**Background**

Our company studies how people get about inside large buildings, and builds its own equipment for research trials. We need wheeled stilts: a pair of powered, self-balancing foot units, each with a pole for the hand. The rider leans to drive, and can still lift a foot and step. Trained adults will ride them on dry, level indoor floors.

**Goals**

- Carry a rider of 80 kg at 5 km/h. During a step one unit carries the whole rider.
- Ride with the feet free, or with the two units joined so that they steer together by weight shift. They must join with the feet level or with one foot ahead, and join and part without hands or tools.
- An empty unit that is switched on must stand upright, ready for a foot.
- Give at least 20 minutes of riding on a charge.
- Let the rider stop both drives from the hand hold, and a bystander from either unit.
- Let our own technicians reach battery, fuse and drive with hand tools.

**Constraints**

- Five pairs a year. This is a premium product: cost matters less than safe, repairable equipment.
- Rated motor power is 300 W for the pair.
- At foot level each unit stays within 350 mm in length and 250 mm in width, with everything fixed to it.
- The sole stands no more than 170 mm above the floor. The hand hold lies between 0.8 and 1.2 m above the sole.
- The pair weighs no more than 13 kg, since the rider lifts each unit with the leg.
- Proof loads: 2,000 N down on either foot platform, 150 N forward on a hand hold, and 400 N down through the joint between the units.
- No cable may join the units.

# The design

**One foot takes the whole rider**

In a step one unit carries 80 kg, or 785 N; the 2,000 N proof load is 2.5 times that. A rider who tips sideways may put his whole weight on one side support, so I take 800 N there.

The foot feels the drive's torque. At a peak of 10 N m its pressure may lie 10 / 785 = 13 mm from the axle, and at 3 N m continuous only 4 mm. A flat foot whose pressure wanders 50 mm would need 39 N m, or 1.1 kW at full speed, which 300 W for the pair rules out. So the axle goes under the ball of the foot, 118 mm behind the nose. The rider balances there, as on stilts, and steadies himself with the poles.

**Wheels together, not at the sides**

Wheels 2 mm outside a 150 mm box would stand 172 mm apart. When the leg leans, one wheel lifts and the other pushes 86 mm off centre: 67 N m on the ankle. Two 18 mm wheels with 4 mm between them bring the tread's edge to 16 mm, or 13 N m.

They are 100 mm across, which puts the sole 145 mm up. Wheels of 150 mm would need 15 N m for the same thrust, and 471 N in the belt chosen below, which may carry 420 N.

**Getting 10 N m into 146 mm**

A motor in line with the axle doesn't fit: 95 mm of motor, gearhead and encoder, 40 mm of wheels and two 10 mm carriers make 155 mm, and the box is 146 mm inside. The motor therefore lies behind the wheels and drives by belt.

I buy a 42 mm, 150 W servo motor with an 8:1 gearhead, and add 20 and 40 teeth for 16:1 in all. At 19.4 A it gives 19.4 x 0.0375 x 16 x 0.86 = 10 N m, and at 5.9 A it gives 3 N m. The 40-tooth pulley has a pitch radius of 31.8 mm, so the belt pulls 314 N. A bridge holds a second bearing outside the motor's pulley, so that the gearhead's shaft doesn't carry this pull alone. A jack screw lifts the motor mount to set the belt.

The steel axle runs in two 6002 bearings, 53 mm between centres. With 2,000 N on one wheel it bends by 22 N m, about 68 MPa at the keyway; 42CrMo4 yields above 400 MPa.

**An empty unit has to stand**

The wheel pair is too narrow to stand on alone. Fixed side rollers would lift the drive tyres on any bump, so each roller sits on a sprung trailing arm. Each spring of 42 N/mm acts 20 mm from its pivot, so at the roller, 107 mm out, it gives 1.5 N/mm. Two rollers 63 mm from the unit's middle make that 12 N m/rad, against an estimated 8.4 with which an empty unit topples. They press with 8 N each, which leaves most of the weight on the tyres.

I allow 12 degrees of pitch each way. Tail down, the right unit's rollers must rise 3.9 mm of the 5.1 mm they have; at full nose-down pitch they hang about 1 mm clear. At the end of the rise a buffer and then a solid boss take the load. Arms and brackets are of 7075, and dowels carry their moments.

**Joining by pushing the feet together**

With one foot 40 mm ahead and 12 degrees of pitch, a fixed pin would have to move 8 mm in height and would lift a wheel. So the right unit's plug rides on an upright slide with 30 mm of travel, and the left unit has two nests, 40 mm apart. A ramp lifts the resting plug 15 mm to mid travel, and a sprung ball holds it until the rider steps apart. Only the tip of the plug is held in height, so the units can roll against each other.

The plug's end stands 55 mm from the wall: 400 N there makes 22 N m, or 423 N in the upper screws, 52 mm above the lower ones. A 2 mm wall shouldn't take that, so the upper screws go into a bar welded under the deck, and the lower ones into posts on the frame. On the left unit the load sits within 11 mm of the wall, and the nests hang on two posts and two clinch nuts.

**A pole that one hand can lean on**

The 150 N acts 958 mm above the socket, a moment of 144 N m. A 25 x 2.5 mm tube of 6061 sees 159 MPa; a 20 x 2 mm tube would see 310 MPa, past its yield. The price is spring: the grip moves about 56 mm at the proof load. The socket reaches 29 mm into the nose block, so its four small screws don't carry the moment alone.

**What five pairs a year allow**

No part justifies a die. Deck, walls and floor are laser-cut 5052. One strip is folded twice for nose and left wall, the right wall is welded on, and the welds are dressed flush. The deck is 4 mm thick. Its longest free span is the 76 mm over the battery; 2,000 N across the middle of a strip 100 mm wide gives 142 MPa there, and 5052-H32 yields at about 193 MPa. Frame parts are milled from 6061, mostly in two set-ups, with dowels where position matters. Housings are sintered PA12, which needs no tool. Tyres are moulded on their hubs in a simple mould.

**Power and stopping without a cable**

Seven 18650 cells in a row fit across the box; eight would need 150 mm. They hold 71 Wh. I count on two thirds of that, since neither end of the charge is used: charging stops at 4.05 V a cell, and the ride ends at 24.3 V. At full speed and rated torque the motor takes 16.7 V x 5.9 A plus 8 W, or 107 W, which gives about 26 minutes.

In each unit a wired loop runs through a stop button in the tail and up the pole to a thumb button. Opening the loop calls a balanced stop, and 2 s later a timer on the drive board, outside the controller, cuts that unit's drive whatever its controller does. A radio on each pole tells the other unit. If the radio falls silent, the firmware, still to be written, is to bring both units to a balanced stop.

The leads of the drive, sensor and radio boards end in keyed plugs. The pole's lead runs inside the tube and parts at a connector under the nose.

**Assembly and service**

The carriers close over the axle on to the nose block, then come bulkhead, motor, belt and guard, and the boards. The arms follow, then the shell, the floor with the battery, the rear plate, and last the pole and the coupling. For service the rear plate comes 60 mm aft on its loops of lead, which opens the way to fuse and plugs, and the floor drops with the battery. For the belt, the coupling's screws come out of the posts, and the pole with its socket and then the shell lift off.

**Check against the brief**

- 80 kg and 2,000 N on one unit: axle and deck hold by calculation; the whole path is to be proof-tested. The worst place is the root of the arm bracket's spring seat, an estimated 337 MPa with 800 N on one roller, where 7075-T6 yields at about 500 MPa.
- 5 km/h: met at the rated 3 N m, which takes 16.7 + 5.9 x 0.39 = 19 V of the 24.3 V at which the ride ends. Full torque takes all 24.3 V with a cold motor; at 23.8 V it would be only 4.9 km/h. To be checked with a warm motor, whose winding takes 0.2 V more for every 10 degrees: the ride must then end at a higher voltage, or the motor give way to one of lower resistance.
- Joining, parting and steering: to be tested.
- 400 N through the joint: to be proof-loaded before anyone rides joined.
- Standing empty: sideways by its springs, lengthways only by its controller; to be tested. Switched off, it tips over.
- 20 minutes: about 26 calculated, to be tested. 20 minutes take 107 x 20 / 60 = 36 Wh of the 47 Wh I count on.
- Stops: provided for the rider, but only in part for a bystander; to be tested. Each pole has its own wired thumb button, since a single one would reach the other unit only by radio. A bystander's button has just that weakness: it cuts its own unit by wire, but the other only by radio and firmware, so a stop of both drives from either unit isn't shown. A radio receiver that opens the other unit's stop loop without its controller has to be worked out before release. Cutting the drive also ends the balancing, so the rider must step off. At speed that can throw him, so the timer leaves 2 s for the balanced stop. At 3 N m each unit brakes with 60 N, and the two bring rider and units, 90 kg, from 5 km/h to rest in 90 x 1.39 / 120 = 1.0 s; on one foot, 2 s take 63 N. Tests must show that the stop is done in that time, and whether less will do, since a faulty controller drives on until then, 2.8 m at 5 km/h.
- Service: met; hex keys open the way to battery, fuse and drive, as described above.
- 300 W: met, 2 x 150 W.
- Size at foot level: met, 303 x 210 mm for the larger unit. The catch roller behind the tail must fit into the 47 mm of length that are left.
- Sole height: met, 145 mm.
- Hand hold: met, 0.90 to 1.05 m above the sole.
- 13 kg: estimated at 10 kg. The scales may show a kilogram or so more, still inside the limit, which leaves about 2 kg for the catch rollers.
- 150 N on the hand hold: the pole holds by calculation, 159 MPa against the 240 MPa that 6061-T6 bears at least before it yields; its socket and the nose block are to be proof-tested.
- No cable between units: met.
- Cost: not costed.

Two limits remain for the rider. The drive can't hold up a flat-footed stance, and the deck is clear for only 256 mm behind the pole's flange, so a longer shoe overhangs the tail. When his pressure strays past 13 mm the unit pitches on and can throw him: the need to catch him is missed. It takes catch rollers under the nose and behind the tail that bear 785 N just beyond 12 degrees. The deck's end, 182 mm behind the axle and 95 mm above it, then lies 182 x cos 12° + 95 x sin 12° = 198 mm back, and the rear roller must touch down behind that, or a heel there tips the unit over it. The rollers add weight, and tests must show how the controller is to stop a unit that rests on one, and whether they also prop a unit that is switched off.

Like the radio receiver for the stops, the catch rollers are missing from the model that follows, and hold up its release. Their mounts have to be worked out: the one at the tail must let the rear plate come off for service, and the one at the nose must clear the arms and the pole's lead.

design.py (build123d, millimetres) builds the pieces and their assembly, and ends with product, the parts list, where each made piece names the folder of its shop programs. Its other words: bodies: what moves as one, the first standing still; joins: how the copies of a body hold; joints: a tree, each at 0 in the pose drawn; holds_by: the pair that keeps a setting, or hand, or load; loose: taken away before the rest moves; stops: copies that meet at the end of a range; couples: gears, screws, belts and cables; rolls: how it runs on the floor; springs: their two ends; cables: drawn only; order: each copy with the way it comes from, and how far; show: about six seconds of the product at work; along: threaded on before the wire is fixed; bends: pressed aside as the other moves; carries: the load of its use; yearly: how many are made in a year; spec: the ratings, loads, sizes and flows of such a product; turn: leaves its place by turning; drives: what moves each axis; tools: tool points with their payload; balances: it walks, flies, swims or balances; unit: two parts of one bought reducer or screw. Part 1 of 4:

FILE: design.py
"""Wheeled stilts: two self-balancing foot units, each on twin drive wheels, with two sprung side rollers and a pole."""

import math
from functools import cache

from build123d import *


# A unit's frame has its origin in the middle of the wheel axle: x to the rear, y to the rider's right, z up.
SIDES = (-1, 1)
AFT, FORE, RIGHT, LEFT, UP, DOWN = (1, 0, 0), (-1, 0, 0), (0, 1, 0), (0, -1, 0), (0, 0, 1), (0, 0, -1)
LEAD_IN = 0.5
PITCH = {3: 0.5, 4: 0.7, 5: 0.8, 6: 1.0, 10: 1.5}  # ISO metric coarse
CLEAR = {3: 3.4, 4: 4.5, 5: 5.5, 6: 6.6}  # ISO 273 medium
SUNK_HEAD = 2.24  # ISO 10642 head, in diameters

# Stance
LEFT_AT, LEFT_HEADING, LEFT_PITCH = (194, -343), 17, -3

# Shell
NOSE_X, TAIL_X, BOX_W = -118, 182, 150
DECK_Z, DECK_T, DECK_TAIL_R = 95, 4, 1
SKIRT_T, SKIRT_BEND, SKIRT_Z = 2, 3, 10
CHIN_Z, CHIN_L, CHIN_STEP, SLOPE_X = 40, 10, 4, 22
SEAM_X = -98  # the brake can't close so deep a U, so the right wall is welded on here
CEILING, WALL_Y = DECK_Z - DECK_T, BOX_W / 2 - SKIRT_T
TAIL_SCREW_Z, TAIL_SCREW_PITCH = 19, 22
DECK_SCREW_X = (-55, -11, 33)
CLINCH_HOLE = 5.4  # M4 self-clinching nut

# Frame
BLOCK_X, BLOCK_BAR, BLOCK_END, BLOCK_Z, BLOCK_FILLET = -115.5, 12, -69, 47, 9
BLOCK_SCREW_X, BLOCK_SCREW_Z, BLOCK_DOWEL_Z = -75, (63, 75), (54, 84)  # the dowels carry the moments of pole and rollers
CLIP_X, CLIP_D, CLIP_T, CLIP_REACH = -72, 10, 1.2, 13  # a P-clip under the idle carrier holds the socket of the pole's lead
LEAD_PLUG_L, LEAD_SPIGOT = 24, (7, 8)  # each half of that in-line connector; the plug hangs free under the nose
CARRIER_Y, CARRIER_T, CARRIER_X, CARRIER_Z, LEG_R = 21, 10, -81, 22, 25
CARRIER_KNEE, CARRIER_FILLET = (-42, BLOCK_Z), 8
DRIVE_LEG_R, DRIVE_LEG_TOE = 36, (54, -4)  # wide enough to close the belt guard and to carry its lower ear
CARRIER_POCKET, CARRIER_POCKET_AT, CARRIER_POCKET_DEPTH = (80, 18), (-26, 68), 7
CARRIER_OUT = CARRIER_Y + CARRIER_T
BULKHEAD_X, BULKHEAD_T, BULKHEAD_WEB, BULKHEAD_WEB_Y, DADO = 90, 6, 3, -48, 1
BULKHEAD_SCREW_Z = (30, 85)
RIBBON_Y, RIBBON_NOTCH_R, RIBBON_NOTCH_DEPTH = 10, 8, 2.5  # the ball sensor's flat lead passes over the bulkhead
BULKHEAD_REAR = BULKHEAD_X + BULKHEAD_T
REAR_T, REAR_WEB, REAR_RIM, REAR_TOP_RIM, REAR_POCKET_R = 10, 2, 11, 14, 7
FLOOR_X, FLOOR_T, FLOOR_SCREW_Y, KEY_HOLE_D = 58, 2, 36, 8
FLOOR_TOP, INNER_W = SKIRT_Z + FLOOR_T, 2 * WALL_Y - 0.5
DOWEL_D, DOWEL_L, DOWEL_PRESS = 5, 16, 0.02  # a dowel is tight in one piece and slides in the other

# Wheels and axle
WHEEL_D, WHEEL_W, WHEEL_GAP, TYRE_EDGE = 100, 18, 4, 4
HUB_D, HUB_BOSS_D, HUB_RIM, HUB_WEB, HUB_BORE = 86, 28, 5, 6, 16
RIB_D, RIB_W = 83, 6  # keys the tyre to its hub
BEARING, BEARING_SHOULDER_D = (15, 32, 9), 28  # 6002, k6 on the axle and H7 in the carriers
COLLAR_D, SPACER_T, END_WASHER_T, PULLEY_SEAT, NIP = 20, 2, 4, 14, 0.2
AXLE_KEY, WHEEL_KEY_L, PULLEY_KEY_L = (5, 3, 2.3), 12, 16  # DIN 6885: width, depth in the shaft, depth in the hub
CAP_D, CAP_T, CAP_HOLE, CAP_PCD = 48, 3, 27, 40
FIT, SPACER_PLAY = 0.02, 0.1  # a sliding fit comes off the shaft
PLASTIC_PRESS = 0.09  # a shoulder and the holder keep the roller on its bearing as well
WHEEL_OUT = WHEEL_GAP / 2 + WHEEL_W
BEARING_Y = WHEEL_OUT + SPACER_T

# Drive: 8:1 planetary gearhead and 2:1 toothed belt
BELT_PITCH, BELT_TEETH, BELT_W, BELT_BACK, BELT_LAND = 5, 65, 15, 1.17, 0.57  # 5MGT; 314 N of pull at peak torque, of 420 N allowed
BELT_TOOTH = ((0.58, 1.94), (1.07, 1.61), (1.44, 0.97), (1.8, 0))
AXLE_TEETH, MOTOR_TEETH, PULLEY_W, PULLEY_FLANGE_D, PULLEY_FLANGE_T = 40, 20, 19, 36, 1.5
PULLEY_HUB_D, PULLEY_HUB_L, PULLEY_RECESS, PULLEY_RECESS_DEPTH = 16, 2, (50, 26), 6
GEAR_RATIO, BELT_ANGLE, TENSION_TRAVEL = 8, 45, 4
MOTOR_D, GEARHEAD_L, MOTOR_L, ENCODER_D, ENCODER_L, MOTOR_LEAD = 42, 33, 54, 30, 8, 81
GEARHEAD_Y, GEARHEAD_WEB, GEARHEAD_PILOT, GEARHEAD_PCD, GEARHEAD_SHAFT = 24, 4.5, 22, 35, 10
MOTOR_KEY, MOTOR_WAY = (3, 1.8, 1.4), 44
MOUNT_D, MOUNT_PLAY, MOUNT_EAR_T, MOUNT_EAR_R, MOUNT_EAR_REACH, MOUNT_SCREW_Y = 45, 0.1, 7, 7.5, 19, 29
TENSION_SCREW_Y, TENSION_SCREW_L, TENSION_SCREW_LEAN = 26, 16, 10  # lifts the mount until each strand has 180 N
BRIDGE_T, BRIDGE_RING_D, BRIDGE_LEG_D, BRIDGE_LEG_AT = 8, 30, 10, (-13, 27.5)
OUTBOARD_BEARING = (10, 22, 6)  # 6900, floating in H7: it takes 60% of the belt's pull off the gearhead
GUARD_GAP, GUARD_WALL, GUARD_HOLE, GUARD_END, GUARD_EARS, EAR_D, EAR_T = 2, 2, 22, 64, ((40, -34), (34, 35.5)), 10, 3
BAFFLE_ENDS, BAFFLE_GAP = (-57, 38), 3
PULLEY_Y = CARRIER_OUT + SPACER_T
AXLE_R, MOTOR_R = (teeth * BELT_PITCH / math.tau for teeth in (AXLE_TEETH, MOTOR_TEETH))
BELT_FREE = BELT_TEETH * BELT_PITCH - math.pi * (AXLE_R + MOTOR_R)
CENTRES = (BELT_FREE + math.sqrt(BELT_FREE**2 - 8 * (AXLE_R - MOTOR_R) ** 2)) / 4
BELT_LEAN = math.asin((AXLE_R - MOTOR_R) / CENTRES)
BELT_RUN = CENTRES * math.cos(BELT_LEAN)
MOTOR_X, MOTOR_Z = CENTRES * math.cos(math.radians(BELT_ANGLE)), CENTRES * math.sin(math.radians(BELT_ANGLE))

# Trailing arms; their sizes run from the pivot, along the arm and across it
PIVOT_X, PIVOT_Z, PIVOT_R, ARM_L, ARM_MID = -83, 2, 9, 107, -16
ARM_RISE, ARM_DROOP = 3, 2  # degrees from a level stance: room for 12 degrees of pitch, and a sideways lean ends near 6
BRACKET_Y, BRACKET_T, BRACKET_TOP, BRACKET_W = 48.5, 12, 88, 17
BRACKET_CHIN, BRACKET_TOE, BRACKET_WINDOW, BRACKET_WINDOW_D = 30, (-14, -1), (-15, 17), 8
BRACKET_STAND, BRACKET_HOLLOW = 10.5, (27, 2)
RELIEF_X, RELIEF_DEPTH = 44.5, 8  # the bracket's tail is thinned to pass the belt guard
PIVOT_D, PIVOT_L, PIVOT_SUNK, ARM_PLAY, BUSH_D, BUSH_L, BUSH_LEAD_IN = 8, 12, 2, 0.2, 10, 8, 0.3
PIVOT_M, PIVOT_THREAD, PIVOT_NECK, PIVOT_HEAD = 6, 11, (4.6, 2.6), (13, 5.5)
SHIM_D, SHIM_T, SHIM_SUNK, SHIM_PLAY = 14, 1, 0.5, 0.1
ARM_T = PIVOT_L - PIVOT_SUNK - (SHIM_T - SHIM_SUNK) - ARM_PLAY
ARM_Y = BRACKET_Y + BRACKET_T + SHIM_T - SHIM_SUNK + (ARM_T + ARM_PLAY) / 2
ARM_HEEL, ARM_CREST = (78, -17), 74
STOP_R, STOP_SLOT, STOP_SPARE, BRACKET_TAIL = 40, 8.2, 1, 8  # a second shoulder screw ends the droop and steadies the arm sideways
LAND_AT, LAND_L, BUMP_L, BUMP_H = (51, 14), 30, 26, 11  # the rise ends with the arm's back flat on a boss of the bracket
ARM_BUFFER, NOTCH_L, NOTCH_DEPTH = (14, 6, 9), 19, 5  # meets the boss first, and takes about 300 N at the roller
SPRING_FOOT, SPRING_ANGLE, SPRING_SPAN, SEAT_W, SEAT_L = (14, 17), -17, 28.5, 14, 15
SPRING_D, SPRING_WIRE, SPRING_COILS, SPRING_FREE = 10, 2, 6.5, 29.5  # 42 N/mm and 8 N on each roller: an empty unit stands upright, with 38 N on its tyres
HOLDER_T, HOLDER_W, HOLDER_SCREW, HOLDER_PITCH, HOLDER_HOLE = 7, 16, (68, -8), 14, 5
HOLDER_DOWEL_X, HOLDER_DOWEL_D, HOLDER_DOWEL_L, HOLDER_DOWEL_IN = (56, 71), 4, 12, 7  # the two dowels carry the roller's moment
HOLDER_Y = ARM_Y + ARM_T / 2
ROLLER_D, ROLLER_W, ROLLER_EDGE, ROLLER_GAP = (54, 40), 12, 3, 1  # right unit, left unit
ROLLER_BEARING, ROLLER_SPACER_D, ROLLER_SPACER_T, ROLLER_SHOULDER_D = (6, 19, 6), 10, 3, 15  # 626

# Poles
POLE_X, POLE_D, POLE_WALL, POLE_FOOT = -96, 25, 2.5, 65
POLE_RISE, POLE_BEND, POLE_BEND_R, GRIP_L = 880, 18, 125, 174
POLE_PIN_Z, POLE_PIN_D, POLE_PIN_L, POLE_CABLE_Z, POLE_CABLE_D = 113, 4, 30, 800, 10
SOCKET_D, SOCKET_H, SOCKET_FLANGE_D, SOCKET_FLANGE_T, SOCKET_PCD = 31, 40, 44, 4, 38
SOCKET_FLOOR, SOCKET_WAY = 3, 19
POLE_CAP_EDGE, POLE_CAP_PLUG, POLE_CAP_SEAT = 5, 14, 20.5
BUTTON_CAP_H, CORD_D = 9, 2
BUTTON_D, BUTTON_PITCH, BUTTON_THREAD, BUTTON_DEPTH, BUTTON_TAB, BUTTON_TAB_PITCH = 12, 0.75, 12, 18, 5, 5  # panel push button, M12 x 0.75
BUTTON_WEB, BUTTON_ROOM, CORD_SLOT, CORD_SLOT_Z = 5, 17, 3, 2
GRIP_SWITCH_AT, TIE_AT = 88, 66
POD_Z, POD_H = (802, 809), (30, 54)  # right unit, left unit
POD_FRONT, POD_REAR, POD_W, POD_FRONT_R, POD_REAR_R = 16, 33, 40, 8, 3
POD_WALL, POD_ROOM_W, POD_SPLIT, POD_SCREW_Y, POD_LUG, POD_PILOT = 2, 23, 1, 16, 5, 1.7
POD_CORD_ANGLE, POD_CORD_PLAY = 33, 0.2  # each cord lies on the pole, in a notch of its pod's roof
RADIO_BOARD, RADIO_Z, RADIO_HOLE, RADIO_SCREW_AT, RADIO_RIB = (22, 25), POD_Z[0], 2.5, (8.2, -2.6), (4.5, 6)
RADIO_PLUGS = {"pole": (0, POLE_CABLE_Z - RADIO_Z, 0), "thumb": (7.2, -8.5, 0), "grip": (-7.2, -8.5, 0)}  # x, y, turn
SH_PITCH, SH_W, SH_H = 1, 2.9, 6.3  # JST SH, mated; the 6-pole plug passes the cable bush

# Coupling
GUIDE_X, GUIDE_Z, GUIDE_TOP, GUIDE_W, GUIDE_T = 9, 21, 144, 56, 15
WINDOW_W, WINDOW_R, GUIDE_SCREW_X, GUIDE_SCREW_Z = 34, 3.5, 23.5, (31, 83)
GROOVE_W, GROOVE_DEPTH, GROOVE_END_R, GROOVE_OVER, SLIDE_PLAY, SLIDE_TRAVEL = 5, 2.5, 10, 5.5, 0.2, 30
GIB_L, GIB_DROP, GIB_SEAT, GIB_LOBE, GIB_PLAY = 44, 2, 3.5, 2, 0.1  # the slider runs on two acetal gibs, which stop short of the grooves' round ends
POST_D, POST_THREAD = 10, 12  # two posts tie each half of the coupling to the carrier behind its wall
BACKING = (58, 8, 15)  # a bar welded under the deck takes the pull of the guide's upper screws
BUFFER_H, BUFFER_T = 20, 5
SLIDER_H, SLIDER_SUNK, SLIDER_BOSS_D, SLIDER_BOSS_H = 50, 0.5, 32, 8
PIN_D, PIN_SPIGOT, PIN_NECK_D, PIN_NECK_L, PIN_JOURNAL, PIN_THREAD = 12, 16, 16, 9, 14, 11
PLUG_D, PLUG_L, PLUG_NOSE, PLUG_NOSE_L, PLUG_WEB, PLUG_HEAD_D = 22, 23, 1.5, 3, 3, 10
PLUG_GROOVE_D, PLUG_GROOVE_W, PLUG_FLANK = 19, 3.2, 1  # flanks of 56 degrees: the ball holds about 60 N, and lets go when the rider steps apart
RECEIVER_STAGGER, RECEIVER_T, RECEIVER_RIM, RECEIVER_OVER, RECEIVER_UNDER, RECEIVER_R = 40, 30, 23, 17, 33, 6
RECEIVER_FLANGE, RECEIVER_END, RECEIVER_FOOT, RECEIVER_SCREW, RECEIVER_SCREW_Z = 6, 35, 45, 29, (83, 42)
RECEIVER_LIFT, RAMP_ANGLE = SLIDE_TRAVEL / 2, 40  # a ramp lifts the plug to mid travel; 12 degrees of pitch take 8.5 of the 15 each way
NEST_FLOOR, NEST_TOP, NEST_PLAY, PLUG_HOME = 3, 10.5, 1.5, 5  # only the plug's nose is held in height, so the units roll 12 degrees against each other
CHEEK_PLAY, FUNNEL, FUNNEL_ANGLE = 0.2, 3, 30  # two upright cheeks keep the units parallel, and catch the plug 4.6 off centre
PLUNGER_Z, PLUNGER_D, PLUNGER_L, PLUNGER_BALL, PLUNGER_STROKE, PLUNGER_BACK = 16, 10, 19, 6, 2, 0.6  # the ball lies on the axis of roll
PLUG_Z = GUIDE_Z + BUFFER_H + SLIDER_H / 2
WINDOW_TOP = GUIDE_Z + BUFFER_H + SLIDER_H + SLIDE_TRAVEL

# Battery
CELLS, CELL_D, CELL_L, CELL_PITCH, CELL_X = 7, 18.4, 65, 18.8, 134  # 18650
CRADLE_L, CRADLE_W, CRADLE_BASE, CRADLE_WALL, CRADLE_WALL_H, CUSP = 70, 144, 2.5, 1.6, 6, 4.5
LID_X, LID_L, LID_T, LID_SCREW_Y, LID_SCREW_PITCH, CRADLE_SCREW_PITCH = 142, 40, 6, 69, 28, 58
PAD, PAD_SQUEEZE = (10, 126, 3), 1  # foam under the lid holds the cells down with about 12 N
LINK_W, LINK_T, LINK_TAG, SENSE_TAG_W = 8, 0.3, 10.5, 4  # 2.4 mm2 of copper
BMS, CHARGE_PLUG_AT, PILOT = (36, 62, 1.6), (11, -15), 2.3
CELL_Z = FLOOR_TOP + CRADLE_BASE + CELL_PITCH / 2
LID_TOP = CELL_Z + CELL_PITCH / 2 + LID_T

# Boards and panel parts
BOARD_T, BOARD_R, BOARD_HOLE, BOARD_MARGIN, STANDOFF_L = 1.6, 2, 3.2, 4, 6
DRIVE_BOARD, DRIVE_BOARD_AT = (116, 51), (12, 64)
SENSOR_BOARD, SENSOR_BOARD_AT = (68, 40), (-8, 67)
DRIVE_PLUGS = {"battery": (52, 0, 90), "motor": (-26, 6, 0), "link": (-52, 5, -90), "panel": (40, -20, 0), "foot": (5.5, -21, 0)}  # x, y, turn
SENSOR_PLUGS = {"link": (8, 16, 0), "motor": (29, 0, 90), "pole": (8, -15.5, 0)}  # the last opens downward
PLUG_SIZES = {"battery": (10.4, 5.2, 19), "motor": (11.5, 5.2, 19)}  # XT30 and MR30, mated
BATTERY_PLUG_PITCH, MOTOR_PLUG_PITCH, BATTERY_PIN_HOLE, MOTOR_PIN_HOLE = 5, 3.5, 1.8, 1.9
PH_PITCH, PH_W, PH_H, PH_SIDE_BACK = 2, 4.5, 8, 2.5  # JST PH, mated
PHD_W, PHD_H = 5, 8.8  # JST PHD, in two rows, mated
LINK_LEAD = ["+5V", "GND", "+3V3", "BALL", "HEEL", "CURRENT", "VOLTS", "KEY", "LAMP", "RUN", "ENABLE_A", "ENABLE_B", "ENABLE_C", "PWM_A", "PWM_B", "PWM_C", "LOOP", "GATE_12V"]
POLE_LEAD = ["+3V3", "GND", "TX", "RX", "LOOP", "GATE_12V"]
FOOT_LEAD = ["+3V3", "BALL", "GND", None, "+3V3", "HEEL", "GND"]  # seven ways, so that the panel's plug doesn't fit
PACK_VOLTS, PEAK_AMPS = 25.2, 20
COVER_X, COVER_Z, COVER_Y, COVER_WALL, COVER_EAR_X = (-45, 30), 43, 67.5, 1.6, (-28, 24)
COVER_SLOT = (12, 13)  # passes the pole plug's wires, but keeps the plug in
GROMMET_HOLE, GROMMET_BORE, GROMMET_D, GROMMET_LIP, GROMMET_AT = 12, 8, 16, 2, ((GEARHEAD_Y - MOTOR_LEAD, MOTOR_Z), (-64, 81))
PANEL_Z = 60
STOP_BUTTON_AT, STOP_BUTTON_HOLE, STOP_BARREL, STOP_THREAD, STOP_DEPTH, STOP_TAB = (8, PANEL_Z), 19.2, 19, 16, 30, 7  # flush, so that the other unit can't knock it
SWITCH_AT, SWITCH_HOLE, SWITCH_DEPTH, SWITCH_TAB = (44, PANEL_Z), 20, 14, 8
SWITCH_WELL, SWITCH_SUNK = 27, REAR_T - REAR_WEB  # the rocker ends 3 inside the tail's face
JACK_AT, JACK_HOLE, JACK_BARREL, JACK_THREAD, JACK_DEPTH = (-44, PANEL_Z), 10.2, 10, 12, 15  # M8 A-coded socket, IEC 61076-2-104
LAMP_AT, LAMP_HOLE, LAMP_DEPTH = (-18, PANEL_Z), 8.2, 18
FOOT_SENSOR, FOOT_SENSOR_X = (24, 14, 3), (-22, 140)  # ball, heel


# ---------------------------------------------------------------- places

def at(point, way, x_dir=None):
    """A place whose z points the given way: out of the work, for a screw."""
    return Location(Plane(origin=point, x_dir=x_dir, z_dir=way))


def corners(size):
    return [(x * (size[0] / 2 - BOARD_MARGIN), y * (size[1] / 2 - BOARD_MARGIN)) for x in SIDES for y in SIDES]


def polar(length, angle):
    return Vector(length, 0).rotate(Axis.Z, angle)


UNITS = (Pos(0, 0, WHEEL_D / 2), Pos(*LEFT_AT, WHEEL_D / 2) * Rot(0, 0, LEFT_HEADING) * Rot(0, LEFT_PITCH, 0))
TO_MOTOR = (MOTOR_X / CENTRES, 0, MOTOR_Z / CENTRES)
AXLE = at((0, 0, 0), RIGHT, TO_MOTOR)  # z along the axle, x toward the motor
MOTOR = AXLE * Pos(CENTRES, 0, GEARHEAD_Y)
GRIP = Pos(POLE_X, 0, DECK_Z + POLE_RISE) * Rot(0, -POLE_BEND, 0)
GUIDE = at((GUIDE_X, -BOX_W / 2, PLUG_Z), LEFT, AFT)
RECEIVER_Z = PLUG_Z + RECEIVER_LIFT
RECEIVER = at((GUIDE_X, BOX_W / 2, RECEIVER_Z), RIGHT, AFT)
DRIVE_PCB = at((BULKHEAD_REAR + STANDOFF_L, *DRIVE_BOARD_AT), AFT, RIGHT)
SENSOR_PCB = at((SENSOR_BOARD_AT[0], -CARRIER_OUT - STANDOFF_L, SENSOR_BOARD_AT[1]), LEFT, AFT)
RADIO_X = POD_REAR - POD_WALL - RADIO_RIB[0]  # from the pole's axis to the board's back
RADIO_PCB = at((POLE_X + RADIO_X, 0, RADIO_Z), FORE, LEFT)
FLIP = Rot(180, 0, 0)

TAIL_MID = TAIL_X - REAR_T / 2
BAR_MID = BLOCK_X + BLOCK_BAR / 2
CARRIER_MID = CARRIER_Y + CARRIER_T / 2
TAIL_SCREWS = [at((TAIL_MID, s * BOX_W / 2, TAIL_SCREW_Z + k * TAIL_SCREW_PITCH), (0, s, 0)) for s in SIDES for k in range(4)]
DECK_SCREWS = [Pos(x, s * CARRIER_MID, DECK_Z) for s in SIDES for x in (*DECK_SCREW_X, TAIL_MID)]
SOCKET_SCREWS = [Pos(POLE_X, 0, DECK_Z + SOCKET_FLANGE_T) * Pos(polar(SOCKET_PCD / 2, a)) for a in (45, 135, 225, 315)]
CARRIER_SCREWS = [at((BLOCK_SCREW_X, s * CARRIER_OUT, z), (0, s, 0)) for s in SIDES for z in BLOCK_SCREW_Z]
CARRIER_DOWELS = [at((BLOCK_SCREW_X, s * CARRIER_Y, z), (0, s, 0)) for s in SIDES for z in BLOCK_DOWEL_Z]
BRACKET_SCREWS = [at((BAR_MID, s * (BRACKET_Y + BRACKET_T), z), (0, s, 0)) for s in SIDES for z in BLOCK_SCREW_Z]
BRACKET_DOWELS = [at((BAR_MID, s * BRACKET_Y, z), (0, s, 0)) for s in SIDES for z in BLOCK_DOWEL_Z]
CLIP = at((CLIP_X, -CARRIER_MID, BLOCK_Z), DOWN, AFT)
CLIP_SCREW = CLIP * Pos(CLIP_REACH, 0)
LEAD_JOINT = at((CLIP_X, -CARRIER_Y + 1, BLOCK_Z - CLIP_T - CLIP_D / 2), RIGHT, AFT)
RADIO_HOLES = [(s * RADIO_SCREW_AT[0], RADIO_SCREW_AT[1]) for s in SIDES]
BULKHEAD_SCREWS = [at((BULKHEAD_REAR, s * CARRIER_MID, z), AFT) for s in SIDES for z in BULKHEAD_SCREW_Z]
FLOOR_SCREWS = [at((x, s * FLOOR_SCREW_Y, SKIRT_Z), DOWN) for x in (BULKHEAD_X + BULKHEAD_T / 2, TAIL_MID) for s in SIDES]
CRADLE_SCREWS = [at((CELL_X + x * CRADLE_SCREW_PITCH / 2, s * LID_SCREW_Y, SKIRT_Z), DOWN) for x in SIDES for s in SIDES]
LID_SCREWS = [Pos(LID_X + x * LID_SCREW_PITCH / 2, s * LID_SCREW_Y, LID_TOP) for x in SIDES for s in SIDES]
BEARING_CAP = at((0, -CARRIER_OUT, 0), LEFT, FORE)
CAP_SCREWS = [BEARING_CAP * Pos(polar(CAP_PCD / 2, a)) * Pos(0, 0, CAP_T) for a in (0, 120, 240)]
GEARHEAD_HOLES = [Pos(polar(GEARHEAD_PCD / 2, a)) for a in (45, 135, 225, 315)]
MOTOR_SCREWS = [MOTOR * hole * Pos(0, 0, GEARHEAD_WEB) for hole in GEARHEAD_HOLES]
SHAFT_SHOULDER, MOUNT_FACE = PULLEY_Y - GEARHEAD_Y, CARRIER_OUT - GEARHEAD_Y  # heights over the gearhead's flange
MOUNT_TOP, OUTBOARD_Z = MOUNT_FACE + MOUNT_EAR_T, SHAFT_SHOULDER + PULLEY_W + PULLEY_HUB_L
BRIDGE_Z = OUTBOARD_Z - 0.5
MOUNT_SLOTS = [Pos(0, s * MOUNT_SCREW_Y, MOUNT_TOP) for s in SIDES]
BRIDGE_HOLES = [Pos(BRIDGE_LEG_AT[0], s * BRIDGE_LEG_AT[1], BRIDGE_Z + BRIDGE_T) for s in SIDES]
MOUNT_SCREWS, BRIDGE_SCREWS = ([MOTOR * place for place in places] for places in (MOUNT_SLOTS, BRIDGE_HOLES))
TENSION_SCREW = Pos(MOTOR_X, TENSION_SCREW_Y, MOTOR_Z) * Rot(0, 180 - TENSION_SCREW_LEAN, 0) * Pos(0, 0, MOUNT_D / 2 + TENSION_SCREW_L)
KEY_HOLE = Pos(MOTOR_X + (MOTOR_Z - SKIRT_Z) * math.tan(math.radians(TENSION_SCREW_LEAN)), TENSION_SCREW_Y, FLOOR_TOP)
GUARD_SCREWS = [AXLE * Pos(x, y, CARRIER_OUT + EAR_T) for x, y in GUARD_EARS]
COVER_SCREWS = [at((x, -CARRIER_OUT - EAR_T, COVER_Z - EAR_D / 2), LEFT) for x in COVER_EAR_X]
DRIVE_STANDOFFS = [DRIVE_PCB * Pos(x, y, -STANDOFF_L) for x, y in corners(DRIVE_BOARD)]
SENSOR_STANDOFFS = [SENSOR_PCB * Pos(x, y, -STANDOFF_L) for x, y in corners(SENSOR_BOARD)]
GUIDE_HOLES = [(s * GUIDE_SCREW_X, z - PLUG_Z) for z in GUIDE_SCREW_Z for s in SIDES]
RECEIVER_HOLES = [(x, RECEIVER_Z - z) for x in (-RECEIVER_SCREW, RECEIVER_STAGGER + RECEIVER_SCREW) for z in RECEIVER_SCREW_Z]
POST_L = WALL_Y - CARRIER_OUT
GUIDE_POSTS = [GUIDE * Pos(x, y, -SKIRT_T - POST_L) for x, y in GUIDE_HOLES[:2]]
RECEIVER_POSTS = [RECEIVER * Pos(x, y, -SKIRT_T - POST_L) for x, y in RECEIVER_HOLES[:2]]
POST_SCREWS = [[post * Pos(0, 0, -CARRIER_T) * FLIP for post in posts] for posts in (GUIDE_POSTS, RECEIVER_POSTS)]
BACKING_HOLES = [GUIDE * Pos(x, y, -SKIRT_T) for x, y in GUIDE_HOLES[2:]]
RECEIVER_NUTS = [RECEIVER * Pos(x, y, -SKIRT_T) * FLIP for x, y in RECEIVER_HOLES[2:]]
NESTS = (0, RECEIVER_STAGGER)
PLUNGERS = [at((x + s * (PLUG_D / 2 + PLUNGER_BACK), 0, PLUNGER_Z), (-s, 0, 0)) for x, s in zip(NESTS, SIDES)]
CELL_Y = [(k - CELLS // 2) * CELL_PITCH for k in range(CELLS)]
CELL_WAY = [(-1) ** k for k in range(CELLS)]  # the plus ends point aft and forward in turn

PIVOT = at((PIVOT_X, 0, PIVOT_Z), LEFT, AFT)  # x aft and y up, on the unit's middle plane
ARM_ANGLE = [math.degrees(math.asin((d / 2 - (unit * PIVOT).position.Z) / ARM_L)) + pitch for unit, d, pitch in zip(UNITS, ROLLER_D, (0, LEFT_PITCH))]
ARM_LEVEL = [math.degrees(math.asin(((d - WHEEL_D) / 2 - PIVOT_Z) / ARM_L)) for d in ROLLER_D]
STOP_AT = tuple(polar(STOP_R, ARM_MID))[:2]
STANCES = [Rot(0, 0, ARM_MID - level) for level in ARM_LEVEL]  # turn an arm's seat, slot and land to suit its rollers, so that all brackets are alike
SEAT = Pos(*SPRING_FOOT) * Rot(0, 0, SPRING_ANGLE)  # x along the spring, away from the bracket
SEAT_ON_BRACKET = Rot(0, 0, ARM_MID) * SEAT * Pos(-SPRING_SPAN, 0)
ARM_PEGS, BRACKET_PEG = [stance * SEAT * Rot(0, -90, 0) for stance in STANCES], SEAT_ON_BRACKET * Pos(-SEAT_L, 0) * Rot(0, -90, 0)
LANDS, BUMP = [stance * Pos(*LAND_AT) for stance in STANCES], Rot(0, 0, ARM_MID + ARM_RISE) * Pos(*LAND_AT)


def outboard(side, y, point=(0, 0)):
    """In the pivot's frame: a place y from the middle plane, on that side, with z pointing outward."""
    return Pos(*point, -side * y) * (FLIP if side > 0 else Location())


def spring_seat(u):
    """The place and length of a unit's spring between its seats, in the pivot's frame."""
    foot = Rot(0, 0, ARM_ANGLE[u]) * STANCES[u] * SEAT
    span = foot.position - SEAT_ON_BRACKET.position
    slant = math.degrees(math.atan2(span.Y, span.X))
    top, bottom = (SPRING_D / 2 * abs(math.tan(math.radians(slant - seat.orientation.Z))) for seat in (SEAT_ON_BRACKET, foot))
    return at(SEAT_ON_BRACKET.position + span.normalized() * top, span), round(span.length - top - bottom, 2)


# ---------------------------------------------------------------- holes

def holes(places, d, depth, start=0):
    """Plain holes that begin start below each place."""
    with Locations(*[place * Pos(0, 0, -start - depth / 2) for place in places]):
        Cylinder(d / 2, depth, mode=Mode.SUBTRACT)


def tapped(places, d, depth, start=0):
    """Blind threads, drilled three pitches deeper than they are tapped."""
    holes(places, d, depth, start)
    holes(places, d - PITCH[d], depth + 3 * PITCH[d], start)


def countersinks(places, d, depth=LEAD_IN, start=0):
    """90 degree cones on holes of diameter d."""
    with Locations(*[place * Pos(0, 0, -start - depth / 2) for place in places]):
        Cone(d / 2, d / 2 + depth, depth, mode=Mode.SUBTRACT)


def round_corners(sketch, points, radius):
    fillet([sketch.vertices().sort_by_distance(Vector(point))[0] for point in points], radius)


def side_plane(y):
    """A sketch plane with the unit's x and z, whose normal points to the rider's left."""
    return Plane.XZ.offset(-y)


# ---------------------------------------------------------------- shell

WALL_OUTLINE = [(NOSE_X, CEILING), (NOSE_X, CHIN_Z), (NOSE_X + CHIN_L, CHIN_Z), (NOSE_X + CHIN_L + CHIN_STEP, CHIN_Z + CHIN_STEP), (SLOPE_X, SKIRT_Z), (TAIL_X, SKIRT_Z), (TAIL_X, CEILING)]


def make_skirt(coupled=False):
    """Nose and left wall in one strip, with a short return on the right."""
    with BuildPart() as skirt:
        with BuildSketch() as plan:
            with Locations((NOSE_X, 0)):
                Rectangle(TAIL_X - NOSE_X, BOX_W, align=(Align.MIN, Align.CENTER))
            fillet(plan.vertices().group_by(Axis.X)[0], SKIRT_BEND + SKIRT_T)
            with Locations((NOSE_X + SKIRT_T, 0)):
                RectangleRounded(2 * (TAIL_X - NOSE_X), 2 * WALL_Y, SKIRT_BEND, align=(Align.MIN, Align.CENTER), mode=Mode.SUBTRACT)
            with Locations((SEAM_X, 0)):
                Rectangle(TAIL_X - SEAM_X, BOX_W, align=(Align.MIN, Align.MIN), mode=Mode.SUBTRACT)
        extrude(amount=CEILING)
        with BuildSketch(Plane.XZ):
            Polygon(*WALL_OUTLINE, align=None)
        extrude(amount=BOX_W, both=True, mode=Mode.INTERSECT)
        holes(TAIL_SCREWS[:4], CLEAR[3], SKIRT_T)
        if coupled:
            holes(BACKING_HOLES, CLEAR[4], SKIRT_T, -SKIRT_T)
            holes(GUIDE_POSTS, CLEAR[4], SKIRT_T, -POST_L - SKIRT_T)
    return skirt.part


def make_skirt_right():
    return make_skirt(coupled=True)


def make_skirt_left():
    return make_skirt()


def make_side_wall(coupled=False):
    with BuildPart() as wall:
        with BuildSketch(side_plane(BOX_W / 2)):
            Polygon(*WALL_OUTLINE, align=None)
            split(bisect_by=Plane.YZ.offset(SEAM_X))
        extrude(amount=SKIRT_T)
        holes(TAIL_SCREWS[4:], CLEAR[3], SKIRT_T)
        if coupled:
            holes(RECEIVER_NUTS, CLINCH_HOLE, SKIRT_T)
            holes(RECEIVER_POSTS, CLEAR[4], SKIRT_T, -POST_L - SKIRT_T)
    return wall.part


def make_side_wall_right():
    return make_side_wall()


def make_side_wall_left():
    return make_side_wall(coupled=True)


def make_deck():
    with BuildPart() as deck:
        with BuildSketch(Plane.XY.offset(CEILING)) as plan:
            with Locations((NOSE_X, 0)):
                Rectangle(TAIL_X - NOSE_X, BOX_W, align=(Align.MIN, Align.CENTER))
            fillet(plan.vertices().group_by(Axis.X)[0], SKIRT_BEND + SKIRT_T)
            fillet(plan.vertices().group_by(Axis.X)[-1], DECK_TAIL_R)
        extrude(amount=DECK_T)
        holes([Pos(POLE_X, 0, DECK_Z)], SOCKET_D + 0.5, DECK_T)
        holes(SOCKET_SCREWS, CLEAR[3], DECK_T, SOCKET_FLANGE_T)
        holes(DECK_SCREWS, CLEAR[4], DECK_T)
        countersinks(DECK_SCREWS, CLEAR[4], (4 * SUNK_HEAD - CLEAR[4]) / 2)
    return deck.part


def make_guide_backing():
    """Lies in the corner between the right unit's deck and skirt"""
    with BuildPart() as backing:
        with Locations((GUIDE_X, -WALL_Y, CEILING)):
            Box(*BACKING, align=(Align.CENTER, Align.MIN, Align.MAX))
        holes(BACKING_HOLES, 4, BACKING[1])
    return backing.part


# ---------------------------------------------------------------- frame

def make_nose_block():
    """Carries the pole's socket, the front of both carriers and the arm brackets."""
    socket = [Pos(POLE_X, 0, CEILING)]
    with BuildPart() as block:
        with BuildSketch(Plane.XY.offset(BLOCK_Z)) as plan:
            with Locations((BLOCK_X, 0)):
                Rectangle(BLOCK_BAR, 2 * BRACKET_Y, align=(Align.MIN, Align.CENTER))
                Rectangle(BLOCK_END - BLOCK_X, 2 * CARRIER_Y, align=(Align.MIN, Align.CENTER))
            round_corners(plan, [(BLOCK_X + BLOCK_BAR, s * CARRIER_Y) for s in SIDES], BLOCK_FILLET)
        extrude(amount=CEILING - BLOCK_Z)
        holes(socket, SOCKET_D, CEILING - BLOCK_Z)
        countersinks(socket, SOCKET_D)
        tapped(SOCKET_SCREWS, 3, 9, SOCKET_FLANGE_T + DECK_T)
        tapped(CARRIER_SCREWS, 4, 11.5, CARRIER_T)
        tapped(BRACKET_SCREWS, 5, 10, BRACKET_T)
        holes(CARRIER_DOWELS + BRACKET_DOWELS, DOWEL_D - DOWEL_PRESS, DOWEL_L / 2 + 1)
    return block.part


def make_carrier(side, leg_r, rear_edge, post_screws):
    """What both carriers share: outline, bearing leg with the given rear edge, and the holes that join them to frame and coupling."""
    end, hollow = BULKHEAD_X + DADO, (rear_edge[-1][0], CARRIER_Z)
    mine = slice(0, 2) if side < 0 else slice(2, 4)
    with BuildPart() as carrier:
        with BuildSketch(side_plane(side * CARRIER_MID)) as outline:
            Polygon((CARRIER_X, CEILING), (CARRIER_X, BLOCK_Z), CARRIER_KNEE, (-leg_r, 0), *rear_edge, hollow, (end, CARRIER_Z), (end, CEILING), align=None)
            Circle(leg_r)
            round_corners(outline, [CARRIER_KNEE, *rear_edge[1:], hollow], CARRIER_FILLET)
        extrude(amount=CARRIER_T / 2, both=True)
        with BuildSketch(side_plane(side * CARRIER_Y)):
            with Locations(CARRIER_POCKET_AT):
                RectangleRounded(*CARRIER_POCKET, CARRIER_FILLET)
        extrude(amount=-side * CARRIER_POCKET_DEPTH, mode=Mode.SUBTRACT)
        holes(CARRIER_SCREWS[mine], CLEAR[4], CARRIER_T)
        holes(CARRIER_DOWELS[mine], DOWEL_D + FIT, CARRIER_T, -CARRIER_T)
        tapped(BULKHEAD_SCREWS[mine], 4, 8, BULKHEAD_T - DADO)
        tapped([Pos(x, side * CARRIER_MID, CEILING) for x in DECK_SCREW_X], 4, 9)
        holes(post_screws, CLEAR[4], CARRIER_T)
        countersinks(post_screws, CLEAR[4], (4 * SUNK_HEAD - CLEAR[4]) / 2)
        countersinks([at((0, side * CARRIER_OUT, 0), (0, side, 0))], BEARING[1])
    return carrier.part


def make_idle_carrier():
    """Locates the axle: its bearing sits against a shoulder, under the cap."""
    plate = make_carrier(-1, LEG_R, [(LEG_R, 0)], POST_SCREWS[0])
    with BuildPart() as carrier:
        add(plate)
        holes([BEARING_CAP], BEARING[1], BEARING[2])
        holes([BEARING_CAP], BEARING_SHOULDER_D, CARRIER_T)
        with BuildSketch(side_plane(-CARRIER_Y)):
            with Locations((MOTOR_X, MOTOR_Z)):
                SlotCenterToCenter(TENSION_TRAVEL, MOTOR_WAY, rotation=90)
        extrude(amount=CARRIER_T, mode=Mode.SUBTRACT)
        tapped([CLIP_SCREW], 4, 8)
        holes(CAP_SCREWS, 3, CARRIER_T, CAP_T)
        holes(COVER_SCREWS, 3, CARRIER_T, EAR_T)
        holes(SENSOR_STANDOFFS, 3, CARRIER_T)
    return carrier.part


def make_drive_carrier():
    """Carries the floating bearing, and the motor mount in an upright slot that sets the belt's tension."""
    toe = Vector(DRIVE_LEG_TOE)
    heel = polar(DRIVE_LEG_R, math.degrees(math.atan2(toe.Y, toe.X) - math.acos(DRIVE_LEG_R / toe.length)))
    plate = make_carrier(1, DRIVE_LEG_R, [(heel.X, heel.Y), DRIVE_LEG_TOE], POST_SCREWS[1])
    with BuildPart() as carrier:
        add(plate)
        holes([AXLE], BEARING[1], CARRIER_T, -CARRIER_OUT)
        with BuildSketch(side_plane(CARRIER_OUT)):
            with Locations((MOTOR_X, MOTOR_Z)):
                SlotCenterToCenter(TENSION_TRAVEL, MOUNT_D + MOUNT_PLAY, rotation=90)
        extrude(amount=CARRIER_T, mode=Mode.SUBTRACT)
        holes(MOUNT_SCREWS, 5, CARRIER_T, MOUNT_EAR_T)
        holes([TENSION_SCREW], 5, TENSION_SCREW_L + TENSION_TRAVEL, -TENSION_TRAVEL)
        holes(GUARD_SCREWS, 3, CARRIER_T, EAR_T)
    return carrier.part


def make_bulkhead():
    """Closes the battery bay; the carriers' ends sit in its two grooves."""
    height = CEILING - FLOOR_TOP
    with BuildPart() as bulkhead:
        with Locations((BULKHEAD_X, 0, FLOOR_TOP)):
            Box(BULKHEAD_T, INNER_W, height, align=(Align.MIN, Align.CENTER, Align.MIN))
        with Locations(*[(BULKHEAD_X, s * CARRIER_MID, FLOOR_TOP) for s in SIDES]):
            Box(DADO, CARRIER_T + 0.1, height, align=(Align.MIN, Align.CENTER, Align.MIN), mode=Mode.SUBTRACT)
        with Locations((BULKHEAD_X, BULKHEAD_WEB_Y, FLOOR_TOP)):  # thin enough for the grommets
            Box(BULKHEAD_T - BULKHEAD_WEB, WALL_Y, height, align=(Align.MIN, Align.MAX, Align.MIN), mode=Mode.SUBTRACT)
        with BuildSketch(Plane.YZ.offset(BULKHEAD_X)):  # a lead slips in from the side, with its grommet on it
            with Locations(*GROMMET_AT):
                Circle(GROMMET_HOLE / 2)
                Rectangle(WALL_Y, GROMMET_HOLE - 1, align=(Align.MAX, Align.CENTER))
        extrude(amount=BULKHEAD_T, mode=Mode.SUBTRACT)
        holes([at((BULKHEAD_REAR, RIBBON_Y, CEILING + RIBBON_NOTCH_R - RIBBON_NOTCH_DEPTH), AFT)], 2 * RIBBON_NOTCH_R, BULKHEAD_T)
        holes(BULKHEAD_SCREWS, CLEAR[4], BULKHEAD_T)
        holes(DRIVE_STANDOFFS, 3, BULKHEAD_T)
        tapped(FLOOR_SCREWS[:2], 3, 7, FLOOR_T)
    return bulkhead.part


def make_rear_plate():
    with BuildPart() as plate:
        with Locations((TAIL_X, 0, FLOOR_TOP)):
            Box(REAR_T, INNER_W, CEILING - FLOOR_TOP, align=(Align.MAX, Align.CENTER, Align.MIN))
        with BuildSketch(Plane.YZ.offset(TAIL_X - REAR_T)) as pocket:
            with Locations((0, FLOOR_TOP + REAR_RIM)):
                Rectangle(INNER_W - 2 * REAR_RIM, CEILING - FLOOR_TOP - REAR_RIM - REAR_TOP_RIM, align=(Align.CENTER, Align.MIN))
            with Locations(tuple(v - SWITCH_WELL / 2 - REAR_WEB for v in SWITCH_AT)):  # this corner stays solid round the main switch's well
                Rectangle(INNER_W, CEILING, align=(Align.MIN, Align.MIN), mode=Mode.SUBTRACT)
            fillet(pocket.vertices(), REAR_POCKET_R)
        extrude(amount=REAR_T - REAR_WEB, mode=Mode.SUBTRACT)
        holes([at((TAIL_X, *SWITCH_AT), AFT)], SWITCH_WELL, SWITCH_SUNK)
        for place, d in ((STOP_BUTTON_AT, STOP_BUTTON_HOLE), (SWITCH_AT, SWITCH_HOLE), (JACK_AT, JACK_HOLE), (LAMP_AT, LAMP_HOLE)):
            holes([at((TAIL_X, *place), AFT)], d, REAR_T)
        tapped(TAIL_SCREWS, 3, 7, (BOX_W - INNER_W) / 2)
        tapped(DECK_SCREWS[3::4], 4, 9, DECK_T)
        tapped(FLOOR_SCREWS[2:], 3, 7, FLOOR_T)
    return plate.part


def make_floor():
    with BuildPart() as floor:
        with BuildSketch(Plane.XY.offset(SKIRT_Z)):
            with Locations((FLOOR_X, 0)):
                RectangleRounded(TAIL_X - FLOOR_X, INNER_W, DECK_TAIL_R, align=(Align.MIN, Align.CENTER))
        extrude(amount=FLOOR_T)
        holes(FLOOR_SCREWS + CRADLE_SCREWS, CLEAR[3], FLOOR_T)
        holes([KEY_HOLE], KEY_HOLE_D, FLOOR_T)  # for the key of the tension screw
    return floor.part


# ---------------------------------------------------------------- wheels and axle

AXLE_ENDS = (NIP - CARRIER_OUT, PULLEY_Y + PULLEY_W - NIP)  # short of the stack, so that the end screws clamp it
AXLE_STEPS = [(BEARING[0], AXLE_ENDS[0], NIP - WHEEL_OUT), (HUB_BORE - FIT, NIP - WHEEL_OUT, -WHEEL_GAP / 2), (COLLAR_D, -WHEEL_GAP / 2, WHEEL_GAP / 2),
              (HUB_BORE - FIT, WHEEL_GAP / 2, WHEEL_OUT - NIP), (BEARING[0], WHEEL_OUT - NIP, PULLEY_Y - NIP), (PULLEY_SEAT - FIT, PULLEY_Y - NIP, AXLE_ENDS[1])]
WHEEL_MID = (WHEEL_GAP + WHEEL_W) / 2
KEYWAYS = [(HUB_BORE, -WHEEL_MID, WHEEL_KEY_L), (HUB_BORE, WHEEL_MID, WHEEL_KEY_L), (PULLEY_SEAT, PULLEY_Y + PULLEY_W / 2, PULLEY_KEY_L)]  # seat, middle, length
KEYS = [at((d / 2 - AXLE_KEY[1], 0, z), (1, 0, 0), (0, 0, 1)) for d, z, _ in KEYWAYS]
AXLE_THREAD = 14


def make_axle():
    with BuildPart() as axle:
        for d, start, end in AXLE_STEPS:
            with Locations((0, 0, (start + end) / 2)):
                Cylinder(d / 2, end - start)
        chamfer(axle.edges().group_by(Axis.Z)[0] + axle.edges().group_by(Axis.Z)[-1], LEAD_IN)
        for place, (_, _, length) in zip(KEYS, KEYWAYS):
            with BuildSketch(Plane(place)):
                SlotOverall(length, AXLE_KEY[0])
            extrude(amount=AXLE_KEY[0], mode=Mode.SUBTRACT)
        tapped([Pos(0, 0, AXLE_ENDS[0]) * FLIP, Pos(0, 0, AXLE_ENDS[1])], 5, AXLE_THREAD)
    return axle.part


def make_hub():
    with BuildPart() as hub:
        Cylinder(HUB_D / 2, WHEEL_W)
        with BuildSketch():
            Circle(HUB_D / 2)
            Circle(RIB_D / 2, mode=Mode.SUBTRACT)
        extrude(amount=RIB_W / 2, both=True, mode=Mode.SUBTRACT)
        with BuildSketch(Plane.XY.offset(HUB_WEB / 2), Plane.XY.offset(-WHEEL_W / 2)):
            Circle(HUB_D / 2 - HUB_RIM)
            Circle(HUB_BOSS_D / 2, mode=Mode.SUBTRACT)
        extrude(amount=(WHEEL_W - HUB_WEB) / 2, mode=Mode.SUBTRACT)
        Cylinder(HUB_BORE / 2, WHEEL_W, mode=Mode.SUBTRACT)
        countersinks([Pos(0, 0, WHEEL_W / 2), Pos(0, 0, -WHEEL_W / 2) * FLIP], HUB_BORE)
        Box(HUB_BORE / 2 + AXLE_KEY[2], AXLE_KEY[0], WHEEL_W, align=(Align.MIN, Align.CENTER, Align.CENTER), mode=Mode.SUBTRACT)
    return hub.part


def make_tyre():
    """Polyurethane of 90 Shore A, moulded on the primed hub."""
    with BuildPart() as tyre:
        Cylinder(WHEEL_D / 2, WHEEL_W)
        fillet(tyre.edges().filter_by(GeomType.CIRCLE), TYRE_EDGE)
        Cylinder(HUB_D / 2, WHEEL_W, mode=Mode.SUBTRACT)
        Cylinder(HUB_D / 2, RIB_W)
        Cylinder(RIB_D / 2, RIB_W, mode=Mode.SUBTRACT)
    return tyre.part


def make_ring(outside, inside, length):
    with BuildPart() as ring:
        with BuildSketch():
            Circle(outside / 2)
            Circle(inside / 2, mode=Mode.SUBTRACT)
        extrude(amount=length)
    return ring.part


def make_axle_spacer():
    return make_ring(COLLAR_D, BEARING[0] + SPACER_PLAY, SPACER_T)


def make_end_washer():
    with BuildPart() as washer:
        Cylinder(COLLAR_D / 2, END_WASHER_T, align=(Align.CENTER, Align.CENTER, Align.MIN))
        chamfer(washer.edges().group_by(Axis.Z)[-1], LEAD_IN)
        holes([Pos(0, 0, END_WASHER_T)], CLEAR[5], END_WASHER_T)
        countersinks([Pos(0, 0, END_WASHER_T)], CLEAR[5], (5 * SUNK_HEAD - CLEAR[5]) / 2)
    return washer.part


def make_bearing_cap():
    with BuildPart() as cap:
        with BuildSketch():
            Circle(CAP_D / 2)
            Circle(CAP_HOLE / 2, mode=Mode.SUBTRACT)
            with PolarLocations(CAP_PCD / 2, len(CAP_SCREWS)):
                Circle(CLEAR[3] / 2, mode=Mode.SUBTRACT)
        extrude(amount=CAP_T)
    return cap.part

# ---------------------------------------------------------------- belt drive and gear motor

def on_belt(s, h):
    """The point s along the belt, clockwise from the top of the axle's pulley, and h outside the pitch line."""
    sin, cos, wrap = math.sin(BELT_LEAN), math.cos(BELT_LEAN), MOTOR_R * (math.pi - 2 * BELT_LEAN)
    if s < BELT_RUN:
        return (AXLE_R + h) * sin + s * cos, (AXLE_R + h) * cos - s * sin
    if (s := s - BELT_RUN) < wrap:
        turn = math.pi / 2 - BELT_LEAN - s / MOTOR_R
        return CENTRES + (MOTOR_R + h) * math.cos(turn), (MOTOR_R + h) * math.sin(turn)
    if (s := s - wrap) < BELT_RUN:
        return CENTRES + (MOTOR_R + h) * sin - s * cos, -(MOTOR_R + h) * cos - s * sin
    turn = BELT_LEAN - math.pi / 2 - (s - BELT_RUN) / AXLE_R
    return (AXLE_R + h) * math.cos(turn), (AXLE_R + h) * math.sin(turn)


def belt_outline(large, small):
    """The face inside two circles on the pulleys' axes and their tangents."""
    lean = math.degrees(math.asin((large - small) / CENTRES))
    a, b = polar(large, 90 - lean), Vector(CENTRES, 0) + polar(small, 90 - lean)
    with BuildSketch() as outline:
        with BuildLine():
            Line(a, b)
            ThreePointArc(b, (CENTRES + small, 0), (b.X, -b.Y))
            Line((b.X, -b.Y), (a.X, -a.Y))
            ThreePointArc((a.X, -a.Y), (-large, 0), a)
        make_face()
    return outline.sketch


def make_belt():
    half = [(along, -BELT_LAND - depth) for along, depth in BELT_TOOTH]
    tooth = [(-along, h) for along, h in half[::-1]] + half
    back = belt_outline(AXLE_R + BELT_BACK, MOTOR_R + BELT_BACK)
    with BuildPart() as belt:
        with BuildSketch():
            add(back)
            Polygon(*[on_belt((k + 0.5) * BELT_PITCH + along, h) for k in range(BELT_TEETH) for along, h in tooth][::-1], align=None, mode=Mode.SUBTRACT)
        extrude(amount=BELT_W / 2, both=True)
    return belt.part


def make_pulley(teeth, first_groove, bore, key, flanged):
    """The flanged one has a hub for the outboard bearing; the other is recessed on both sides."""
    tip = teeth * BELT_PITCH / math.tau - BELT_LAND
    with BuildPart() as pulley:
        with BuildSketch():
            Circle(tip)
            with PolarLocations(tip, teeth, first_groove):
                SlotOverall(4.3, 3.3, mode=Mode.SUBTRACT)
        extrude(amount=PULLEY_W)
        if flanged:
            with BuildSketch(Plane.XY, Plane.XY.offset(PULLEY_W - PULLEY_FLANGE_T)):
                Circle(PULLEY_FLANGE_D / 2)
            extrude(amount=PULLEY_FLANGE_T)
            Cylinder(PULLEY_HUB_D / 2, PULLEY_W + PULLEY_HUB_L, align=(Align.CENTER, Align.CENTER, Align.MIN))
        else:
            with BuildSketch(Plane.XY, Plane.XY.offset(PULLEY_W - PULLEY_RECESS_DEPTH)):
                Circle(PULLEY_RECESS[0] / 2)
                Circle(PULLEY_RECESS[1] / 2, mode=Mode.SUBTRACT)
            extrude(amount=PULLEY_RECESS_DEPTH, mode=Mode.SUBTRACT)
        with BuildSketch():
            Circle(bore / 2)
            Rectangle(bore / 2 + key[2], key[0], align=(Align.MIN, Align.CENTER))
        extrude(amount=PULLEY_W + PULLEY_HUB_L, mode=Mode.SUBTRACT)
    return pulley.part


def make_axle_pulley():
    return make_pulley(AXLE_TEETH, 90 - math.degrees(BELT_LEAN - BELT_PITCH / 2 / AXLE_R), PULLEY_SEAT, AXLE_KEY, flanged=False)


def make_motor_pulley():
    return make_pulley(MOTOR_TEETH, 90 - math.degrees(BELT_LEAN + (BELT_PITCH / 2 - BELT_RUN) / MOTOR_R), GEARHEAD_SHAFT, MOTOR_KEY, flanged=True)


def make_belt_guard():
    """Origin on the axle, in the drive carrier's outer face. It ends in a baffle that shuts the motor's pulley in between deck, wall and floor."""
    large, small = AXLE_R + BELT_BACK + GUARD_GAP, MOTOR_R + BELT_BACK + GUARD_GAP
    depth = SPACER_T + PULLEY_W + 1.5
    outside, inside = belt_outline(large + GUARD_WALL, small + GUARD_WALL), belt_outline(large, small)
    with BuildPart() as guard:
        extrude(outside, amount=depth + GUARD_WALL, dir=UP)
        fillet(guard.edges().group_by(Axis.Z)[-1], GUARD_WALL)
        with BuildSketch():
            for x, y in GUARD_EARS:
                SlotCenterPoint((x, y - math.copysign(EAR_D / 2, y)), (x, y), EAR_D)
        extrude(amount=EAR_T)
        with Locations((GUARD_END, BAFFLE_ENDS[0])):
            Box(GUARD_WALL, BAFFLE_ENDS[1] - BAFFLE_ENDS[0], WALL_Y - CARRIER_OUT - BAFFLE_GAP, align=(Align.MAX, Align.MIN, Align.MIN))
        extrude(inside, amount=depth, dir=UP, mode=Mode.SUBTRACT)
        split(bisect_by=Plane.YZ.offset(GUARD_END), keep=Keep.BOTTOM)
        holes([Pos(x, y, EAR_T) for x, y in GUARD_EARS], CLEAR[3], EAR_T)
        holes([Pos(0, 0, depth + GUARD_WALL)], GUARD_HOLE, GUARD_WALL)  # the axle's end washer turns in it
    return guard.part


def make_motor_mount():
    """Shares the gear motor's origin: a disc that slides in the carrier's slot, and an ear on each side of the belt."""
    ear = [(x, PULLEY_FLANGE_D / 2 + 1 - x * math.tan(BELT_LEAN)) for x in (-MOUNT_EAR_REACH, MOUNT_EAR_R)]
    tips = [(x, MOUNT_SCREW_Y + MOUNT_EAR_R) for x in (MOUNT_EAR_R, -MOUNT_EAR_REACH)]
    with BuildPart() as mount:
        with BuildSketch(Plane.XY.offset(GEARHEAD_WEB)) as ears:
            Polygon(*ear, *tips, align=None)
            round_corners(ears, tips, MOUNT_EAR_R)
            mirror(about=Plane.XZ)
        extrude(amount=MOUNT_TOP - GEARHEAD_WEB)
        with BuildSketch():
            Circle(MOUNT_D)
            Circle(MOUNT_D / 2, mode=Mode.SUBTRACT)
        extrude(amount=MOUNT_FACE, mode=Mode.SUBTRACT)
        Cylinder(MOUNT_D / 2, GEARHEAD_WEB, align=(Align.CENTER, Align.CENTER, Align.MIN))
        with BuildSketch(*[Plane(slot) for slot in MOUNT_SLOTS]):
            SlotCenterToCenter(TENSION_TRAVEL, CLEAR[5], rotation=BELT_ANGLE - 90)
        extrude(amount=-MOUNT_EAR_T, mode=Mode.SUBTRACT)
        holes([FLIP], GEARHEAD_PILOT + FIT, GEARHEAD_WEB)
        countersinks([FLIP], GEARHEAD_PILOT + FIT)
        holes(GEARHEAD_HOLES, CLEAR[4], GEARHEAD_WEB, -GEARHEAD_WEB)
        holes(BRIDGE_HOLES, 4, MOUNT_EAR_T, BRIDGE_Z + BRIDGE_T - MOUNT_TOP)
    return mount.part


def make_motor_bridge():
    """Stands on the mount's ears and holds the outboard bearing, which centres it before its screws are tightened."""
    (x, y), top, ring = BRIDGE_LEG_AT, Pos(0, 0, BRIDGE_Z + BRIDGE_T), BRIDGE_RING_D / 2
    with BuildPart() as bridge:
        with BuildSketch(Plane.XY.offset(BRIDGE_Z)) as outline:
            Circle(ring)
            with Locations((x, 0)):
                SlotCenterToCenter(2 * y, BRIDGE_LEG_D, rotation=90)
            round_corners(outline, [(x + BRIDGE_LEG_D / 2, s * ring) for s in SIDES], 6)
        extrude(amount=BRIDGE_T)
        with Locations(*[(x, s * y, MOUNT_TOP) for s in SIDES]):
            Cylinder(BRIDGE_LEG_D / 2, BRIDGE_Z - MOUNT_TOP, align=(Align.CENTER, Align.CENTER, Align.MIN))
        holes([top], OUTBOARD_BEARING[1], BRIDGE_T)
        countersinks([top], OUTBOARD_BEARING[1])
        holes(BRIDGE_HOLES, CLEAR[4], BRIDGE_Z + BRIDGE_T - MOUNT_TOP)
    return bridge.part


MOTOR_KEY_AT = at((GEARHEAD_SHAFT / 2 - MOTOR_KEY[1], 0, SHAFT_SHOULDER + PULLEY_W / 2), (1, 0, 0), (0, 0, 1))
SHAFT_END = OUTBOARD_Z + OUTBOARD_BEARING[2] - NIP
SUN_D, RING_D, GEAR_FACE, GEAR_Z = 4.8, 33.6, 10, -29  # pitch circles of the 8:1 stage


def make_gearhead():
    """The gear motor's parts share one origin: the middle of the gearhead's flange, with the shaft along z."""
    with BuildPart() as housing:
        Cylinder(MOTOR_D / 2, GEARHEAD_L, align=(Align.CENTER, Align.CENTER, Align.MAX))
        chamfer(housing.edges().filter_by(GeomType.CIRCLE), LEAD_IN)
        Cylinder(GEARHEAD_PILOT / 2, 2.5, align=(Align.CENTER, Align.CENTER, Align.MIN))
        holes([Pos(0, 0, 2.5)], GEARHEAD_SHAFT + 2.1, GEARHEAD_L)
        holes([Location()], RING_D, GEARHEAD_L - 15, 15)
        holes(GEARHEAD_HOLES, 4, 9)
    return housing.part
